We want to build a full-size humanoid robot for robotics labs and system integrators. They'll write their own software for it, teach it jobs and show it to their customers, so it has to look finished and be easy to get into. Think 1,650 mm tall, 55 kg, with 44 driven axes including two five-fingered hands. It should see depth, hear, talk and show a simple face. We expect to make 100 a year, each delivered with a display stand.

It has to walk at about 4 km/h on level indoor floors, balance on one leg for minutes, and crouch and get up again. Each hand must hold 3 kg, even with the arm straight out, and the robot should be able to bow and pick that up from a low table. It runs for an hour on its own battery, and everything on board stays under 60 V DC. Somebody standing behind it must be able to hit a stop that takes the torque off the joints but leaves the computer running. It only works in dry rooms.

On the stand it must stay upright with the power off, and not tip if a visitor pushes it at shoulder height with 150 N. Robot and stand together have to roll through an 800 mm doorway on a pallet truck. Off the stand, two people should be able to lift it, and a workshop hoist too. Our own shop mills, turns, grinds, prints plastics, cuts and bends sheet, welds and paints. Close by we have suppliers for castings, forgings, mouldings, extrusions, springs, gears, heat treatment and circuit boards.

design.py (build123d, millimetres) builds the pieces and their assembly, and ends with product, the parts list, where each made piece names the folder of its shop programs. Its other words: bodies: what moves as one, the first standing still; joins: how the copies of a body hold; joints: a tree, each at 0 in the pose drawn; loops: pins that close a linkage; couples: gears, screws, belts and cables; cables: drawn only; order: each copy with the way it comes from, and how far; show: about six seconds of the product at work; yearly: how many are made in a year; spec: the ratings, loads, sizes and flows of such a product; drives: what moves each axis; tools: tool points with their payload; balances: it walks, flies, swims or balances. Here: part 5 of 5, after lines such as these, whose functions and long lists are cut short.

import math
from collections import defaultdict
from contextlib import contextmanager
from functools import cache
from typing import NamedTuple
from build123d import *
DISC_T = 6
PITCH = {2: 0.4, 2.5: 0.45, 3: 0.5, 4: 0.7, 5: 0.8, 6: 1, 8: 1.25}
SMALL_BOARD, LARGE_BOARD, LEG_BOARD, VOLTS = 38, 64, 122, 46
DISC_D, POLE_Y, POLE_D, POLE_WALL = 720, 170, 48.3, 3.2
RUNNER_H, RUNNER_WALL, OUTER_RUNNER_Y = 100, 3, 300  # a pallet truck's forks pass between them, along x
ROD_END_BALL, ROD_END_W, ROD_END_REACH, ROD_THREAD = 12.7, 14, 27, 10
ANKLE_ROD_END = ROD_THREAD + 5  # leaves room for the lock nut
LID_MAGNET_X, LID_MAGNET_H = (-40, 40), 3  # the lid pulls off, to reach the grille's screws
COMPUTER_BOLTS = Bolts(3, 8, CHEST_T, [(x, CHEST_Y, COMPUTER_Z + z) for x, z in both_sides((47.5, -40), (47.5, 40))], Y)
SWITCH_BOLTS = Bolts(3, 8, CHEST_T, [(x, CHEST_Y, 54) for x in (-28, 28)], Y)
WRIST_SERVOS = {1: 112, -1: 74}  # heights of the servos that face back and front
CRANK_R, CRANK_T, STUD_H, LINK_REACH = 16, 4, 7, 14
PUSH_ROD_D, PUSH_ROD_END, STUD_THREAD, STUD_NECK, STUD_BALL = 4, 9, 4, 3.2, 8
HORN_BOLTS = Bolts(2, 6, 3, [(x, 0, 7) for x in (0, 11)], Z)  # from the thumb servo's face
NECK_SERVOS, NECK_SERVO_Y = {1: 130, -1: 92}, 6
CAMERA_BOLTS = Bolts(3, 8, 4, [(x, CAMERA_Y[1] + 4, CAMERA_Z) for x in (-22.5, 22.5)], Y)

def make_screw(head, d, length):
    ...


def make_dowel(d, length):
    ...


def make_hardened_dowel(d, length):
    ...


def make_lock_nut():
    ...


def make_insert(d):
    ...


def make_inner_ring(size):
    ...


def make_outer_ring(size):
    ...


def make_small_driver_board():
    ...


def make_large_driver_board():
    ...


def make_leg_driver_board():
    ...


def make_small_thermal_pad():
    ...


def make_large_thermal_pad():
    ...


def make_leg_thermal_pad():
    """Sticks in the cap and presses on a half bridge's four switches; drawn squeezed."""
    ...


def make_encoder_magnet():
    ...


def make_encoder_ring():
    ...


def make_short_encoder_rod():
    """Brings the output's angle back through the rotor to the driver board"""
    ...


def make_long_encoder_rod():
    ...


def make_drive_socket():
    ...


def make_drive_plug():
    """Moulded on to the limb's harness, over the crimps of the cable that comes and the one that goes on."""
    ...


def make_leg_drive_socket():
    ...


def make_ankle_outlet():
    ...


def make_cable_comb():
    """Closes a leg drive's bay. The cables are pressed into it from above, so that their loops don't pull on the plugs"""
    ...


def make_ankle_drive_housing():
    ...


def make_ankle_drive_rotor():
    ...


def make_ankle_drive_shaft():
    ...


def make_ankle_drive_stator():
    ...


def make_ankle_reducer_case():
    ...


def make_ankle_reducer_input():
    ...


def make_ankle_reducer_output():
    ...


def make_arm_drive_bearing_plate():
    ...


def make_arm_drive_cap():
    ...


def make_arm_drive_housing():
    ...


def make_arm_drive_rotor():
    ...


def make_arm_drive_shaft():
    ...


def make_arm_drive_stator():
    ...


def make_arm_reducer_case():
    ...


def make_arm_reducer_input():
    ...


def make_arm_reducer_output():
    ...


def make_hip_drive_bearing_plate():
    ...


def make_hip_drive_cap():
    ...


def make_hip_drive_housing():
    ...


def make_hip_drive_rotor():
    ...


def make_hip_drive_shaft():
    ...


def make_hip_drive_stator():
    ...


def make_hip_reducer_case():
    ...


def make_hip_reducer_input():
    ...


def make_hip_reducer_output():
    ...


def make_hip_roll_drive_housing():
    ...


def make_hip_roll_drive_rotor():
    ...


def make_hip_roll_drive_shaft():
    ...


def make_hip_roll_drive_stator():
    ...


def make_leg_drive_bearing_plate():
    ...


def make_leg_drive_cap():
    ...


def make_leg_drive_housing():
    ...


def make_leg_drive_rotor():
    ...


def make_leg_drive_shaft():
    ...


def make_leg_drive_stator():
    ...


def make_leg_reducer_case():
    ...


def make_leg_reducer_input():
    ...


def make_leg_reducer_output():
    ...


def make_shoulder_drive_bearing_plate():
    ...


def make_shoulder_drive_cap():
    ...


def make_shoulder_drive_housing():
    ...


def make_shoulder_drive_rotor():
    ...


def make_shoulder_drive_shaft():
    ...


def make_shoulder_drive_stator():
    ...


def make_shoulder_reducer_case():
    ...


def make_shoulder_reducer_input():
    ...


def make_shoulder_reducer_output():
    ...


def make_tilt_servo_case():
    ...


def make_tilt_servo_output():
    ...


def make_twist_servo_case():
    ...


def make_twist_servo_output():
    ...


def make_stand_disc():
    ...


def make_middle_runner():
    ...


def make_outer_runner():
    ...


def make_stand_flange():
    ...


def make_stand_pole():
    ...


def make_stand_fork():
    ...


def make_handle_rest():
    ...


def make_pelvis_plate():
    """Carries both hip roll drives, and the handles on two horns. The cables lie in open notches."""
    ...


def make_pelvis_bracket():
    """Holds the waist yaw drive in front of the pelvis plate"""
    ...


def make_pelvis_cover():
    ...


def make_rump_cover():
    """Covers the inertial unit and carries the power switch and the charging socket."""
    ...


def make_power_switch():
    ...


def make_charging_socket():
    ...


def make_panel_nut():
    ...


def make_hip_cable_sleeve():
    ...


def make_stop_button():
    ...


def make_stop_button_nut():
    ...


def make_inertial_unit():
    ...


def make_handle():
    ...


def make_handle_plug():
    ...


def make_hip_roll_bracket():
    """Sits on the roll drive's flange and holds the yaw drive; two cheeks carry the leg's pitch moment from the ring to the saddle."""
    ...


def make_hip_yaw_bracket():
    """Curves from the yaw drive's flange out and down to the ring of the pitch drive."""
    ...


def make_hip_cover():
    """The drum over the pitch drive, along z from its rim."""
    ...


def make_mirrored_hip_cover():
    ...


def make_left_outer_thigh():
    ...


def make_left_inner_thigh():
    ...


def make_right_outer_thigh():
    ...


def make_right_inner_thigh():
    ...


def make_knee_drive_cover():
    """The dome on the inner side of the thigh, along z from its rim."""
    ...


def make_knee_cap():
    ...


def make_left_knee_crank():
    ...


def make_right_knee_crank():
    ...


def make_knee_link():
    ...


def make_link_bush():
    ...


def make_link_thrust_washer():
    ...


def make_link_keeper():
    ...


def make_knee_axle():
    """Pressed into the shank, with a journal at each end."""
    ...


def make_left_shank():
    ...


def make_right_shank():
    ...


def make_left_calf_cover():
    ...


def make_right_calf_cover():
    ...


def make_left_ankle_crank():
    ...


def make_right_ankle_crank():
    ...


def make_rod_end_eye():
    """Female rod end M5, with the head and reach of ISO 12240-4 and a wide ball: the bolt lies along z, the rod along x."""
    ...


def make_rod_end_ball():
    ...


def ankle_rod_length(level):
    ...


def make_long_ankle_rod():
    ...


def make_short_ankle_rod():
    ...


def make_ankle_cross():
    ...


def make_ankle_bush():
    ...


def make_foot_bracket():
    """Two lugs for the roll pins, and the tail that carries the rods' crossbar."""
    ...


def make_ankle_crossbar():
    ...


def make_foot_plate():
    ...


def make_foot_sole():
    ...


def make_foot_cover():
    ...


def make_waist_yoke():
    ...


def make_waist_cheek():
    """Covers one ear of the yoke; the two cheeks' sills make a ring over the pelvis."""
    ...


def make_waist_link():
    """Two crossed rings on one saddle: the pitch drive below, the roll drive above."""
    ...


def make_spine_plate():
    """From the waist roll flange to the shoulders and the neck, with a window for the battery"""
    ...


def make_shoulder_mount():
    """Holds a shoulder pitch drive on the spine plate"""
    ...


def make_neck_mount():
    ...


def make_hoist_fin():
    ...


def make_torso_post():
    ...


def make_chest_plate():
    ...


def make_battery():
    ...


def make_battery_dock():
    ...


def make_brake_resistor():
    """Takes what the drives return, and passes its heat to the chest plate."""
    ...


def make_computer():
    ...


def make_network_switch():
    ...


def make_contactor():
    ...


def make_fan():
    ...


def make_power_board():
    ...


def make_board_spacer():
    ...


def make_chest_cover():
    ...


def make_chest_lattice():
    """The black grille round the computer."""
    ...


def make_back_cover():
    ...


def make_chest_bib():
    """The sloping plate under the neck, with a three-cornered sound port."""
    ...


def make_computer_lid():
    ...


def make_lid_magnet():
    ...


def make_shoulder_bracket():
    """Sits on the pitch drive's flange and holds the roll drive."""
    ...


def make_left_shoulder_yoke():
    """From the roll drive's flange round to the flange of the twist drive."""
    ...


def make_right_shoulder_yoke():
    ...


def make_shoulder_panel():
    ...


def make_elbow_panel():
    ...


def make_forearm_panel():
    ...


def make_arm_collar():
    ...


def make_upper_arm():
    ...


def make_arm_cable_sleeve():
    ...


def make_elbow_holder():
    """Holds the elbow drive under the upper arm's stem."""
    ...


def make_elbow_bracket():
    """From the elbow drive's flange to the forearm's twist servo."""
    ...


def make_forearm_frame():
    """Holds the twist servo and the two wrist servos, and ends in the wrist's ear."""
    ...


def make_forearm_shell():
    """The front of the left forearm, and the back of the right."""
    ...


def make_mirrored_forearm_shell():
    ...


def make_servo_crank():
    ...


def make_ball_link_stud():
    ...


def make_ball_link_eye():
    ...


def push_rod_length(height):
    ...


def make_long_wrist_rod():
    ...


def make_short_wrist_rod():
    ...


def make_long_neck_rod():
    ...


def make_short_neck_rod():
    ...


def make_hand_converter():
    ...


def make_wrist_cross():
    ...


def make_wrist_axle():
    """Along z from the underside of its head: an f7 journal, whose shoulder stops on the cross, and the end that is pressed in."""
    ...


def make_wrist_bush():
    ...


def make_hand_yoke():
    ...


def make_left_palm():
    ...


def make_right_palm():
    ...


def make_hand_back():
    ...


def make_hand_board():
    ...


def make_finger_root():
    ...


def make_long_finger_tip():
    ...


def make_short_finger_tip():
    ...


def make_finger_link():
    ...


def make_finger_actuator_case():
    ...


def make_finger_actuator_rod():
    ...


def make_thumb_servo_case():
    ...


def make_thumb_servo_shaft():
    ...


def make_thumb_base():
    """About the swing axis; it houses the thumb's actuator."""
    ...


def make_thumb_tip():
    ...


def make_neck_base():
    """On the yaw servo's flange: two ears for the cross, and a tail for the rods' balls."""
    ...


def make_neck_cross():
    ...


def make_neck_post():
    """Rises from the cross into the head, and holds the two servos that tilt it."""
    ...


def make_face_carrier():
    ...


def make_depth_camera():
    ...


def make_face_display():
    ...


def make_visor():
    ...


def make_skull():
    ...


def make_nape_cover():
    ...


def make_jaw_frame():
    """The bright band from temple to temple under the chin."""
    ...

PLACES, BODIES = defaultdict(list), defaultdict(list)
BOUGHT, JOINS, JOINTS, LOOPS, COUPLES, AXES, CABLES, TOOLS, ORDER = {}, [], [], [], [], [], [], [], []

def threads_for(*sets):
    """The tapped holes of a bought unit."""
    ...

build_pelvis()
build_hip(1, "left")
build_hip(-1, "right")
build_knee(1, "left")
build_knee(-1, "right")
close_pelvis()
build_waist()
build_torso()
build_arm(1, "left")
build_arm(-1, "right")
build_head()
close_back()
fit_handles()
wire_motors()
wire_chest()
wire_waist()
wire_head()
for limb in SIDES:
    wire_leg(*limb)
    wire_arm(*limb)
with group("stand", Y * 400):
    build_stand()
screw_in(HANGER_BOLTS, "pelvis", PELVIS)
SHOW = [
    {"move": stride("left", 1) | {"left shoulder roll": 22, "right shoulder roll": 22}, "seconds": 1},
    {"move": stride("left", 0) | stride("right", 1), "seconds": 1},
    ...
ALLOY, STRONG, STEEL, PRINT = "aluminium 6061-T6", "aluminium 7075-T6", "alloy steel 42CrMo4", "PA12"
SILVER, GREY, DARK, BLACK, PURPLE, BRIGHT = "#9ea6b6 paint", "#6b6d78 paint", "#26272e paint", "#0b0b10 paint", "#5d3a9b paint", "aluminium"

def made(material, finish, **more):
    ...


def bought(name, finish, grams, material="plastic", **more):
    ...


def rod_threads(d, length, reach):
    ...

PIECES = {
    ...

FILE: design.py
    "Right shank": made(STRONG, SILVER),
    "Left calf cover": made(PRINT, SILVER),
    "Right calf cover": made(PRINT, SILVER),
    "Left ankle crank": made(STEEL, "nickel"),
    "Right ankle crank": made(STEEL, "nickel"),
    "Rod end eye": bought("rod end M5 female, wide-angle ball", "steel", 14, "steel", threads=[{"male": False, "d": 5, "pitch": 0.8, "from": [ROD_END_REACH, 0, 0], "to": [ROD_END_REACH - ROD_THREAD - 2, 0, 0]}]),
    "Rod end ball": bought("rod end M5 female, wide-angle ball", "steel", 6, "steel"),
    "Long ankle rod": made("stainless steel 303", "stainless steel", threads=rod_threads(5, ankle_rod_length(1), ANKLE_ROD_END)),
    "Short ankle rod": made("stainless steel 303", "stainless steel", threads=rod_threads(5, ankle_rod_length(-1), ANKLE_ROD_END)),
    "Lock nut": {"bought": "ISO4035 M5"},
    "Ankle cross": made(STEEL, "nickel"),
    "Ankle bush": bought("flanged plain bearing bush 8x10x9, PTFE-lined", "bronze", 2, "bronze"),
    "Foot bracket": made(STRONG, BRIGHT),
    "Ankle crossbar": made(STEEL, "nickel"),
    "Foot plate": made(STRONG, GREY),
    "Foot sole": made("rubber NR", "black rubber"),
    "Foot cover": made(PRINT, GREY),
    "Waist yoke": made(STRONG, DARK),
    "Waist cheek": made(PRINT, SILVER),
    "Waist link": made(STRONG, DARK),
    "Spine plate": made(STRONG, DARK),
    "Shoulder mount": made(STRONG, DARK),
    "Neck mount": made(ALLOY, DARK),
    "Hoist fin": made(STRONG, SILVER),
    "Torso post": made(ALLOY, BRIGHT),
    "Chest plate": made(ALLOY, DARK),
    "Battery": bought("lithium-ion battery pack 11S2P of 6 Ah power cells, 40 V (46 V full), 12 Ah, 480 Wh, with BMS protection, switch input, charge port, thermistor and 60 A fuse", "#23355c plastic", 2700),
    "Computer": bought("mini PC 117 x 112 x 54, Core i7, 19 V 65 W, with heat sink and fan", "black plastic", 650, threads=threads_for(COMPUTER_BOLTS)),
    "Network switch": bought("Ethernet hub and eight-channel CAN gateway with two input and output lines, 12 to 24 V 4 W", "black plastic", 90, threads=threads_for(SWITCH_BOLTS)),
    "Battery dock": bought("keyed blind-mate socket with floating contacts, two poles 70 A and four of 5 A", "black plastic", 12),
    "Brake resistor": bought("aluminium-clad braking resistor 2.2 ohm, 1 kJ a pulse", "aluminium", 40, "aluminium"),
    "Contactor": bought("DC contactor 60 V 80 A with precharge, wide-range coil 24 to 60 V 2 W", "black plastic", 110),
    "Fan": bought("fan 30 x 10, 24 V 1 W", "black plastic", 9),
    "Power board": made("FR4", "green plastic"),
    "Board spacer": bought("nylon spacer 6 x 3.2 x 5", "white plastic", 0.2),
    "Chest cover": made(PRINT, SILVER),
    "Chest lattice": made(PRINT, BLACK),
    "Back cover": made(PRINT, SILVER),
    "Chest bib": made(PRINT, SILVER),
    "Computer lid": made(PRINT, SILVER),
    "Lid magnet": {"bought": f"MAGNET 6x{LID_MAGNET_H}"},
    "Shoulder bracket": made(STRONG, SILVER),
    "Left shoulder yoke": made(STRONG, SILVER),
    "Right shoulder yoke": made(STRONG, SILVER),
    "Shoulder panel": made("acrylic", "#0b0b10 plastic"),
    "Elbow panel": made("acrylic", "#0b0b10 plastic"),
    "Forearm panel": made("acrylic", "#0b0b10 plastic"),
    "Arm collar": made(STRONG, BRIGHT),
    "Upper arm": made(ALLOY, SILVER),
    "Arm cable sleeve": bought("slit oval rubber grommet 24 x 14 x 6, for two cables", "black rubber", 1.8, "rubber"),
    "Elbow holder": made(STRONG, SILVER),
    "Elbow bracket": made(STRONG, SILVER),
    "Forearm frame": made(STRONG, BRIGHT),
    "Forearm shell": made(PRINT, SILVER),
    "Mirrored forearm shell": made(PRINT, SILVER),
    "Servo crank": made(STRONG, BRIGHT),
    "Ball link stud": bought("ball link 8 mm, hardened M4 stud, M3 eye", "steel", 3, "steel", threads=[{"male": True, "d": STUD_THREAD, "pitch": PITCH[STUD_THREAD], "from": [0, 0, 0], "to": [0, 0, -CRANK_T]}]),
    "Ball link eye": bought("ball link 8 mm, hardened M4 stud, M3 eye", "steel", 2, "steel", threads=[{"male": False, "d": 3, "pitch": PITCH[3], "from": [LINK_REACH, 0, 0], "to": [LINK_REACH - 7, 0, 0]}]),
    **{f"{size} {joint} rod": made("stainless steel 303", "stainless steel", threads=rod_threads(3, push_rod_length(heights[way]), PUSH_ROD_END))
       for joint, heights in (("wrist", WRIST_SERVOS), ("neck", NECK_SERVOS)) for way, size in ((1, "Long"), (-1, "Short"))},
    "Hand converter": bought("potted DC-DC converter 1 x 1 inch, 18 to 75 V in, 12 V 2.5 A out, short-circuit proof", "black plastic", 18),
    "Wrist cross": made("phosphor bronze", "nickel"),
    "Wrist axle": made(STEEL, "nickel"),
    "Wrist bush": bought("flanged plain bearing bush 8x10x8, PTFE-lined", "bronze", 2, "bronze"),
    "Hand yoke": made(STRONG, SILVER),
    "Left palm": made(PRINT, GREY),
    "Right palm": made(PRINT, GREY),
    "Hand back": made(PRINT, SILVER),
    "Hand board": made("FR4", "green plastic"),
    "Finger root": made(PRINT, SILVER),
    "Long finger tip": made(PRINT, SILVER),
    "Short finger tip": made(PRINT, SILVER),
    "Finger link": made("stainless steel 304", "stainless steel"),
    "Finger actuator case": bought("micro linear servo actuator, 10 mm stroke, 130 N, 12 V, lead screw, with tail eye, position encoder and serial bus driver", "black plastic", 19),
    "Finger actuator rod": bought("micro linear servo actuator, 10 mm stroke, 130 N, 12 V, lead screw, with tail eye, position encoder and serial bus driver", "steel", 3, "steel"),
    "Thumb servo case": bought("micro servo gear motor 12 mm, 0.6 N m, 12 V, with steel horn, encoder and serial bus driver", "black plastic", 14),
    "Thumb servo shaft": bought("micro servo gear motor 12 mm, 0.6 N m, 12 V, with steel horn, encoder and serial bus driver", "steel", 3, "steel", threads=threads_for(HORN_BOLTS)),
    "Thumb base": made(PRINT, SILVER),
    "Thumb tip": made(PRINT, SILVER),
    "Neck base": made(STRONG, BRIGHT),
    "Neck cross": made("phosphor bronze", "nickel"),
    "Neck post": made(ALLOY, BRIGHT),
    "Face carrier": made(PRINT, "black plastic"),
    "Depth camera": bought("stereo depth camera with microphones, USB 3, 5 V 2 W", "#59627a paint", 60, "aluminium", threads=threads_for(CAMERA_BOLTS)),
    "Face display": bought("OLED display module 3 inch with speaker, USB, 5 V 2 W", "black plastic", 30),
    "Visor": made("resin", "#0b0b10 plastic"),  # tinted, so that the display shines through
    "Skull": made(PRINT, BLACK),
    "Nape cover": made(PRINT, GREY),
    "Jaw frame": made(PRINT, SILVER),
    **BOUGHT,
}
for name, piece in PIECES.items():
    if "bought" not in piece:
        piece["folder"] = name.lower().replace(" ", "_")


def copies(name, piece):
    return [place * piece for place in PLACES[name]]


if __name__ == "__main__":
    assembly = Compound(children=[
        *copies("Pelvis plate", make_pelvis_plate()),  # Pelvis plate
        *copies("Hip cable sleeve", make_hip_cable_sleeve()),  # Hip cable sleeve
        *copies("Pelvis bracket", make_pelvis_bracket()),  # Pelvis bracket
        *copies("Hip drive housing", make_hip_drive_housing()),  # Hip drive housing
        *copies("Hip drive stator", make_hip_drive_stator()),  # Hip drive stator
        *copies("Hip drive bearing plate", make_hip_drive_bearing_plate()),  # Hip drive bearing plate
        *copies("Hip drive shaft", make_hip_drive_shaft()),  # Hip drive shaft
        *copies("Hip drive rotor", make_hip_drive_rotor()),  # Hip drive rotor
        *copies("Encoder ring", make_encoder_ring()),  # Encoder ring
        *copies("Hip reducer input", make_hip_reducer_input()),  # Hip reducer input
        *copies("Hip reducer output", make_hip_reducer_output()),  # Hip reducer output
        *copies("Hip reducer case", make_hip_reducer_case()),  # Hip reducer case
        *copies("Long encoder rod", make_long_encoder_rod()),  # Long encoder rod
        *copies("Encoder magnet", make_encoder_magnet()),  # Encoder magnet
        *copies("Large driver board", make_large_driver_board()),  # Large driver board
        *copies("Large thermal pad", make_large_thermal_pad()),  # Large thermal pad
        *copies("Drive socket", make_drive_socket()),  # Drive socket
        *copies("Hip drive cap", make_hip_drive_cap()),  # Hip drive cap
        *copies("Drive plug", make_drive_plug()),  # Drive plug
        *copies("Inertial unit", make_inertial_unit()),  # Inertial unit
        *copies("Hip roll drive housing", make_hip_roll_drive_housing()),  # Hip roll drive housing
        *copies("Hip roll drive stator", make_hip_roll_drive_stator()),  # Hip roll drive stator
        *copies("Hip roll drive shaft", make_hip_roll_drive_shaft()),  # Hip roll drive shaft
        *copies("Hip roll drive rotor", make_hip_roll_drive_rotor()),  # Hip roll drive rotor
        *copies("Hip roll bracket", make_hip_roll_bracket()),  # Hip roll bracket
        *copies("Hip yaw bracket", make_hip_yaw_bracket()),  # Hip yaw bracket
        *copies("Leg drive housing", make_leg_drive_housing()),  # Leg drive housing
        *copies("Leg drive stator", make_leg_drive_stator()),  # Leg drive stator
        *copies("Leg drive bearing plate", make_leg_drive_bearing_plate()),  # Leg drive bearing plate
        *copies("Leg drive shaft", make_leg_drive_shaft()),  # Leg drive shaft
        *copies("Leg drive rotor", make_leg_drive_rotor()),  # Leg drive rotor
        *copies("Leg reducer input", make_leg_reducer_input()),  # Leg reducer input
        *copies("Leg reducer output", make_leg_reducer_output()),  # Leg reducer output
        *copies("Leg reducer case", make_leg_reducer_case()),  # Leg reducer case
        *copies("Short encoder rod", make_short_encoder_rod()),  # Short encoder rod
        *copies("Leg driver board", make_leg_driver_board()),  # Leg driver board
        *copies("Leg drive socket", make_leg_drive_socket()),  # Leg drive socket
        *copies("Ankle outlet", make_ankle_outlet()),  # Ankle outlet
        *copies("Leg drive cap", make_leg_drive_cap()),  # Leg drive cap
        *copies("Leg thermal pad", make_leg_thermal_pad()),  # Leg thermal pad
        *copies("Cable comb", make_cable_comb()),  # Cable comb
        *copies("Hip cover", make_hip_cover()),  # Hip cover
        *copies("Left outer thigh", make_left_outer_thigh()),  # Left outer thigh
        *copies("Mirrored hip cover", make_mirrored_hip_cover()),  # Mirrored hip cover
        *copies("Right outer thigh", make_right_outer_thigh()),  # Right outer thigh
        *copies("Left inner thigh", make_left_inner_thigh()),  # Left inner thigh
        *copies("Left knee crank", make_left_knee_crank()),  # Left knee crank
        *copies("Knee drive cover", make_knee_drive_cover()),  # Knee drive cover
        *copies("Link thrust washer", make_link_thrust_washer()),  # Link thrust washer
        *copies("Left shank", make_left_shank()),  # Left shank
        *copies("Ankle bush", make_ankle_bush()),  # Ankle bush
        *copies("Foot bracket", make_foot_bracket()),  # Foot bracket
        *copies("Ankle crossbar", make_ankle_crossbar()),  # Ankle crossbar
        *copies("Foot cover", make_foot_cover()),  # Foot cover
        *copies("Foot plate", make_foot_plate()),  # Foot plate
        *copies("Foot sole", make_foot_sole()),  # Foot sole
        *copies("Ankle cross", make_ankle_cross()),  # Ankle cross
        *copies("Ankle drive housing", make_ankle_drive_housing()),  # Ankle drive housing
        *copies("Ankle drive stator", make_ankle_drive_stator()),  # Ankle drive stator
        *copies("Arm drive bearing plate", make_arm_drive_bearing_plate()),  # Arm drive bearing plate
        *copies("Ankle drive shaft", make_ankle_drive_shaft()),  # Ankle drive shaft
        *copies("Ankle drive rotor", make_ankle_drive_rotor()),  # Ankle drive rotor
        *copies("Ankle reducer input", make_ankle_reducer_input()),  # Ankle reducer input
        *copies("Ankle reducer output", make_ankle_reducer_output()),  # Ankle reducer output
        *copies("Ankle reducer case", make_ankle_reducer_case()),  # Ankle reducer case
        *copies("Small driver board", make_small_driver_board()),  # Small driver board
        *copies("Small thermal pad", make_small_thermal_pad()),  # Small thermal pad
        *copies("Arm drive cap", make_arm_drive_cap()),  # Arm drive cap
        *copies("Right ankle crank", make_right_ankle_crank()),  # Right ankle crank
        *copies("Short ankle rod", make_short_ankle_rod()),  # Short ankle rod
        *copies("Lock nut", make_lock_nut()),  # Lock nut
        *copies("Rod end eye", make_rod_end_eye()),  # Rod end eye
        *copies("Rod end ball", make_rod_end_ball()),  # Rod end ball
        *copies("Left ankle crank", make_left_ankle_crank()),  # Left ankle crank
        *copies("Long ankle rod", make_long_ankle_rod()),  # Long ankle rod
        *copies("Right calf cover", make_right_calf_cover()),  # Right calf cover
        *copies("Left calf cover", make_left_calf_cover()),  # Left calf cover
        *copies("Knee axle", make_knee_axle()),  # Knee axle
        *copies("Knee link", make_knee_link()),  # Knee link
        *copies("Link bush", make_link_bush()),  # Link bush
        *copies("Link keeper", make_link_keeper()),  # Link keeper
        *copies("Knee cap", make_knee_cap()),  # Knee cap
        *copies("Right inner thigh", make_right_inner_thigh()),  # Right inner thigh
        *copies("Right knee crank", make_right_knee_crank()),  # Right knee crank
        *copies("Right shank", make_right_shank()),  # Right shank
        *copies("Pelvis cover", make_pelvis_cover()),  # Pelvis cover
        *copies("Rump cover", make_rump_cover()),  # Rump cover
        *copies("Stop button", make_stop_button()),  # Stop button
        *copies("Stop button nut", make_stop_button_nut()),  # Stop button nut
        *copies("Power switch", make_power_switch()),  # Power switch
        *copies("Panel nut", make_panel_nut()),  # Panel nut
        *copies("Charging socket", make_charging_socket()),  # Charging socket
        *copies("Waist yoke", make_waist_yoke()),  # Waist yoke
        *copies("Waist link", make_waist_link()),  # Waist link
        *copies("Waist cheek", make_waist_cheek()),  # Waist cheek
        *copies("Spine plate", make_spine_plate()),  # Spine plate
        *copies("Hoist fin", make_hoist_fin()),  # Hoist fin
        *copies("Fan", make_fan()),  # Fan
        *copies("Contactor", make_contactor()),  # Contactor
        *copies("Shoulder mount", make_shoulder_mount()),  # Shoulder mount
        *copies("Shoulder drive housing", make_shoulder_drive_housing()),  # Shoulder drive housing
        *copies("Shoulder drive stator", make_shoulder_drive_stator()),  # Shoulder drive stator
        *copies("Shoulder drive bearing plate", make_shoulder_drive_bearing_plate()),  # Shoulder drive bearing plate
        *copies("Shoulder drive shaft", make_shoulder_drive_shaft()),  # Shoulder drive shaft
        *copies("Shoulder drive rotor", make_shoulder_drive_rotor()),  # Shoulder drive rotor
        *copies("Shoulder reducer input", make_shoulder_reducer_input()),  # Shoulder reducer input
        *copies("Shoulder reducer output", make_shoulder_reducer_output()),  # Shoulder reducer output
        *copies("Shoulder reducer case", make_shoulder_reducer_case()),  # Shoulder reducer case
        *copies("Shoulder drive cap", make_shoulder_drive_cap()),  # Shoulder drive cap
        *copies("Neck mount", make_neck_mount()),  # Neck mount
        *copies("Twist servo case", make_twist_servo_case()),  # Twist servo case
        *copies("Twist servo output", make_twist_servo_output()),  # Twist servo output
        *copies("Chest plate", make_chest_plate()),  # Chest plate
        *copies("Torso post", make_torso_post()),  # Torso post

        *copies("Computer", make_computer()),  # Computer
        *copies("Network switch", make_network_switch()),  # Network switch
        *copies("Brake resistor", make_brake_resistor()),  # Brake resistor
        *copies("Board spacer", make_board_spacer()),  # Board spacer
        *copies("Power board", make_power_board()),  # Power board
        *copies("Battery dock", make_battery_dock()),  # Battery dock
        *copies("Chest cover", make_chest_cover()),  # Chest cover
        *copies("Chest lattice", make_chest_lattice()),  # Chest lattice
        *copies("Chest bib", make_chest_bib()),  # Chest bib
        *copies("Lid magnet", make_lid_magnet()),  # Lid magnet
        *copies("Computer lid", make_computer_lid()),  # Computer lid
        *copies("Shoulder bracket", make_shoulder_bracket()),  # Shoulder bracket
        *copies("Left shoulder yoke", make_left_shoulder_yoke()),  # Left shoulder yoke
        *copies("Upper arm", make_upper_arm()),  # Upper arm
        *copies("Arm cable sleeve", make_arm_cable_sleeve()),  # Arm cable sleeve
        *copies("Arm collar", make_arm_collar()),  # Arm collar
        *copies("Arm drive housing", make_arm_drive_housing()),  # Arm drive housing
        *copies("Arm drive stator", make_arm_drive_stator()),  # Arm drive stator
        *copies("Arm drive shaft", make_arm_drive_shaft()),  # Arm drive shaft
        *copies("Arm drive rotor", make_arm_drive_rotor()),  # Arm drive rotor
        *copies("Arm reducer input", make_arm_reducer_input()),  # Arm reducer input
        *copies("Arm reducer output", make_arm_reducer_output()),  # Arm reducer output
        *copies("Arm reducer case", make_arm_reducer_case()),  # Arm reducer case
        *copies("Elbow holder", make_elbow_holder()),  # Elbow holder
        *copies("Forearm frame", make_forearm_frame()),  # Forearm frame
        *copies("Wrist bush", make_wrist_bush()),  # Wrist bush
        *copies("Hand converter", make_hand_converter()),  # Hand converter
        *copies("Left palm", make_left_palm()),  # Left palm
        *copies("Finger root", make_finger_root()),  # Finger root
        *copies("Finger actuator case", make_finger_actuator_case()),  # Finger actuator case
        *copies("Finger actuator rod", make_finger_actuator_rod()),  # Finger actuator rod
        *copies("Long finger tip", make_long_finger_tip()),  # Long finger tip
        *copies("Finger link", make_finger_link()),  # Finger link
        *copies("Short finger tip", make_short_finger_tip()),  # Short finger tip
        *copies("Hand back", make_hand_back()),  # Hand back
        *copies("Hand board", make_hand_board()),  # Hand board
        *copies("Thumb servo case", make_thumb_servo_case()),  # Thumb servo case
        *copies("Thumb servo shaft", make_thumb_servo_shaft()),  # Thumb servo shaft
        *copies("Thumb base", make_thumb_base()),  # Thumb base
        *copies("Thumb tip", make_thumb_tip()),  # Thumb tip
        *copies("Hand yoke", make_hand_yoke()),  # Hand yoke
        *copies("Wrist cross", make_wrist_cross()),  # Wrist cross
        *copies("Wrist axle", make_wrist_axle()),  # Wrist axle
        *copies("Tilt servo case", make_tilt_servo_case()),  # Tilt servo case
        *copies("Tilt servo output", make_tilt_servo_output()),  # Tilt servo output
        *copies("Servo crank", make_servo_crank()),  # Servo crank
        *copies("Long wrist rod", make_long_wrist_rod()),  # Long wrist rod
        *copies("Ball link eye", make_ball_link_eye()),  # Ball link eye
        *copies("Ball link stud", make_ball_link_stud()),  # Ball link stud
        *copies("Short wrist rod", make_short_wrist_rod()),  # Short wrist rod
        *copies("Mirrored forearm shell", make_mirrored_forearm_shell()),  # Mirrored forearm shell
        *copies("Forearm panel", make_forearm_panel()),  # Forearm panel
        *copies("Forearm shell", make_forearm_shell()),  # Forearm shell
        *copies("Elbow bracket", make_elbow_bracket()),  # Elbow bracket
        *copies("Elbow panel", make_elbow_panel()),  # Elbow panel
        *copies("Shoulder panel", make_shoulder_panel()),  # Shoulder panel
        *copies("Right shoulder yoke", make_right_shoulder_yoke()),  # Right shoulder yoke
        *copies("Right palm", make_right_palm()),  # Right palm
        *copies("Neck base", make_neck_base()),  # Neck base
        *copies("Neck post", make_neck_post()),  # Neck post
        *copies("Neck cross", make_neck_cross()),  # Neck cross
        *copies("Long neck rod", make_long_neck_rod()),  # Long neck rod
        *copies("Short neck rod", make_short_neck_rod()),  # Short neck rod
        *copies("Face carrier", make_face_carrier()),  # Face carrier
        *copies("Face display", make_face_display()),  # Face display
        *copies("Depth camera", make_depth_camera()),  # Depth camera
        *copies("Visor", make_visor()),  # Visor
        *copies("Jaw frame", make_jaw_frame()),  # Jaw frame
        *copies("Skull", make_skull()),  # Skull
        *copies("Nape cover", make_nape_cover()),  # Nape cover
        *copies("Battery", make_battery()),  # Battery
        *copies("Back cover", make_back_cover()),  # Back cover
        *copies("Handle", make_handle()),  # Handle
        *copies("Handle plug", make_handle_plug()),  # Handle plug
        *copies("Stand pole", make_stand_pole()),  # Stand pole
        *copies("Stand flange", make_stand_flange()),  # Stand flange
        *copies("Stand disc", make_stand_disc()),  # Stand disc
        *copies("Middle runner", make_middle_runner()),  # Middle runner
        *copies("Outer runner", make_outer_runner()),  # Outer runner
        *copies("Stand fork", make_stand_fork()),  # Stand fork
        *copies("Handle rest", make_handle_rest()),  # Handle rest
        *copies("Bearing 6801 inner ring", make_inner_ring("6801")),  # Bearing 6801 inner ring
        *copies("Bearing 6801 outer ring", make_outer_ring("6801")),  # Bearing 6801 outer ring
        *copies("Bearing 6803 inner ring", make_inner_ring("6803")),  # Bearing 6803 inner ring
        *copies("Bearing 6803 outer ring", make_outer_ring("6803")),  # Bearing 6803 outer ring
        *copies("Bearing 688 inner ring", make_inner_ring("688")),  # Bearing 688 inner ring
        *copies("Bearing 688 outer ring", make_outer_ring("688")),  # Bearing 688 outer ring
        *copies("Bearing NJ202 inner ring", make_inner_ring("NJ202")),  # Bearing NJ202 inner ring
        *copies("Bearing NJ202 outer ring", make_outer_ring("NJ202")),  # Bearing NJ202 outer ring
        *copies("Button screw M5x12", make_screw("Button", 5, 12)),  # Button screw M5x12
        *copies("Button screw M5x35", make_screw("Button", 5, 35)),  # Button screw M5x35
        *copies("Cap screw M2.5x35", make_screw("Cap", 2.5, 35)),  # Cap screw M2.5x35
        *copies("Cap screw M2.5x40", make_screw("Cap", 2.5, 40)),  # Cap screw M2.5x40
        *copies("Cap screw M2.5x6", make_screw("Cap", 2.5, 6)),  # Cap screw M2.5x6
        *copies("Cap screw M2x6", make_screw("Cap", 2, 6)),  # Cap screw M2x6
        *copies("Cap screw M3x10", make_screw("Cap", 3, 10)),  # Cap screw M3x10
        *copies("Cap screw M3x12", make_screw("Cap", 3, 12)),  # Cap screw M3x12
        *copies("Cap screw M3x16", make_screw("Cap", 3, 16)),  # Cap screw M3x16
        *copies("Cap screw M3x40", make_screw("Cap", 3, 40)),  # Cap screw M3x40
        *copies("Cap screw M3x50", make_screw("Cap", 3, 50)),  # Cap screw M3x50
        *copies("Cap screw M3x8", make_screw("Cap", 3, 8)),  # Cap screw M3x8
        *copies("Cap screw M4x10", make_screw("Cap", 4, 10)),  # Cap screw M4x10
        *copies("Cap screw M4x12", make_screw("Cap", 4, 12)),  # Cap screw M4x12
        *copies("Cap screw M4x16", make_screw("Cap", 4, 16)),  # Cap screw M4x16
        *copies("Cap screw M4x20", make_screw("Cap", 4, 20)),  # Cap screw M4x20
        *copies("Cap screw M4x30", make_screw("Cap", 4, 30)),  # Cap screw M4x30
        *copies("Cap screw M5x12", make_screw("Cap", 5, 12)),  # Cap screw M5x12
        *copies("Cap screw M5x16", make_screw("Cap", 5, 16)),  # Cap screw M5x16
        *copies("Cap screw M5x20", make_screw("Cap", 5, 20)),  # Cap screw M5x20
        *copies("Cap screw M5x25", make_screw("Cap", 5, 25)),  # Cap screw M5x25
        *copies("Cap screw M6x12", make_screw("Cap", 6, 12)),  # Cap screw M6x12
        *copies("Cap screw M6x16", make_screw("Cap", 6, 16)),  # Cap screw M6x16
        *copies("Cap screw M6x20", make_screw("Cap", 6, 20)),  # Cap screw M6x20
        *copies("Countersunk screw M3x10", make_screw("Countersunk", 3, 10)),  # Countersunk screw M3x10
        *copies("Countersunk screw M4x10", make_screw("Countersunk", 4, 10)),  # Countersunk screw M4x10
        *copies("Countersunk screw M4x12", make_screw("Countersunk", 4, 12)),  # Countersunk screw M4x12
        *copies("Countersunk screw M6x16", make_screw("Countersunk", 6, 16)),  # Countersunk screw M6x16
        *copies("Hardened pin 16x24", make_hardened_dowel(16, 24)),  # Hardened pin 16x24
        *copies("Insert M2", make_insert(2)),  # Insert M2
        *copies("Insert M3", make_insert(3)),  # Insert M3
        *copies("Insert M4", make_insert(4)),  # Insert M4
        *copies("Knurled pin 2x14", make_dowel(2, 14)),  # Knurled pin 2x14
        *copies("Knurled pin 2x20", make_dowel(2, 20)),  # Knurled pin 2x20
        *copies("Knurled pin 2x6", make_dowel(2, 6)),  # Knurled pin 2x6
        *copies("Knurled pin 2x80", make_dowel(2, 80)),  # Knurled pin 2x80
        *copies("Knurled pin 3x20", make_dowel(3, 20)),  # Knurled pin 3x20
        *copies("Knurled pin 3x30", make_dowel(3, 30)),  # Knurled pin 3x30
        *copies("Knurled pin 3x80", make_dowel(3, 80)),  # Knurled pin 3x80
        *copies("Pin 2x10", make_dowel(2, 10)),  # Pin 2x10
        *copies("Pin 4x12", make_dowel(4, 12)),  # Pin 4x12
        *copies("Pin 4x18", make_dowel(4, 18)),  # Pin 4x18
        *copies("Pin 4x26", make_dowel(4, 26)),  # Pin 4x26
        *copies("Pin 8x20", make_dowel(8, 20)),  # Pin 8x20
    ])

product = {
    "name": "Full-size bipedal humanoid robot on its display stand",
    "yearly": 100,
    "pieces": PIECES,
    "bodies": dict(BODIES),
    "joins": JOINS,
    "joints": JOINTS,
    "loops": LOOPS,
    "couples": COUPLES,
    "drives": AXES,
    "tools": TOOLS,
    "balances": True,
    # Rails. Battery: 33 to 46 V, 60 A, through its dock and the contactor (10 mm2) to the power board, which fuses eight branches to suit their cores:
    # each leg (hip pitch, knee) 30 A on 4 mm2, and from the knee's own 15 A fuse the ankles on 1.5 mm2; each hip (roll, yaw) and the waist 15 A on 1.5 mm2;
    # each arm 10 A on 1 mm2; the neck 5 A on 0.5 mm2. A drive draws its peak only at full torque and speed; the controller keeps each branch's mean under its fuse.
    # 19 V 5 A, from a 5 A fuse at the dock, ahead of the contactor: computer, gateway and fan. 5 V USB, from the computer: camera, display and inertial unit.
    # 12 V 2.5 A, from the converter in each forearm: the hand board, which takes the arm's CAN line and commands the hand's six actuators.
    # The power switch and the charging socket reach the battery's BMS through the dock. Over 49.6 V a chopper dumps what the drives return into the brake resistor.
    # Each drive's driver board switches its motor and reads its thermistor and two absolute encoders, of the rotor and of the output, so a joint knows its angle at once.
    # The servos and finger actuators have their drivers and encoders inside.
    # Each branch's cable carries power and CAN from drive to drive; each CAN line is terminated in the gateway and at its far end.
    # The stop button breaks the contactor's coil circuit and signals the gateway, which orders torque off and keeps the coil open until the robot is started anew.
    # The computer stays on. The drives have no brakes.
    "cables": CABLES,
    "order": ORDER,
    "show": SHOW,
    # The robot's 55 kg, and an estimated 35 kg of stand
    "spec": {"grams": 90000, "size": [DISC_D, DISC_D, 1650 + DISC_T + RUNNER_H], "volts": VOLTS, "watts": 430, "run_hours": 1},
}
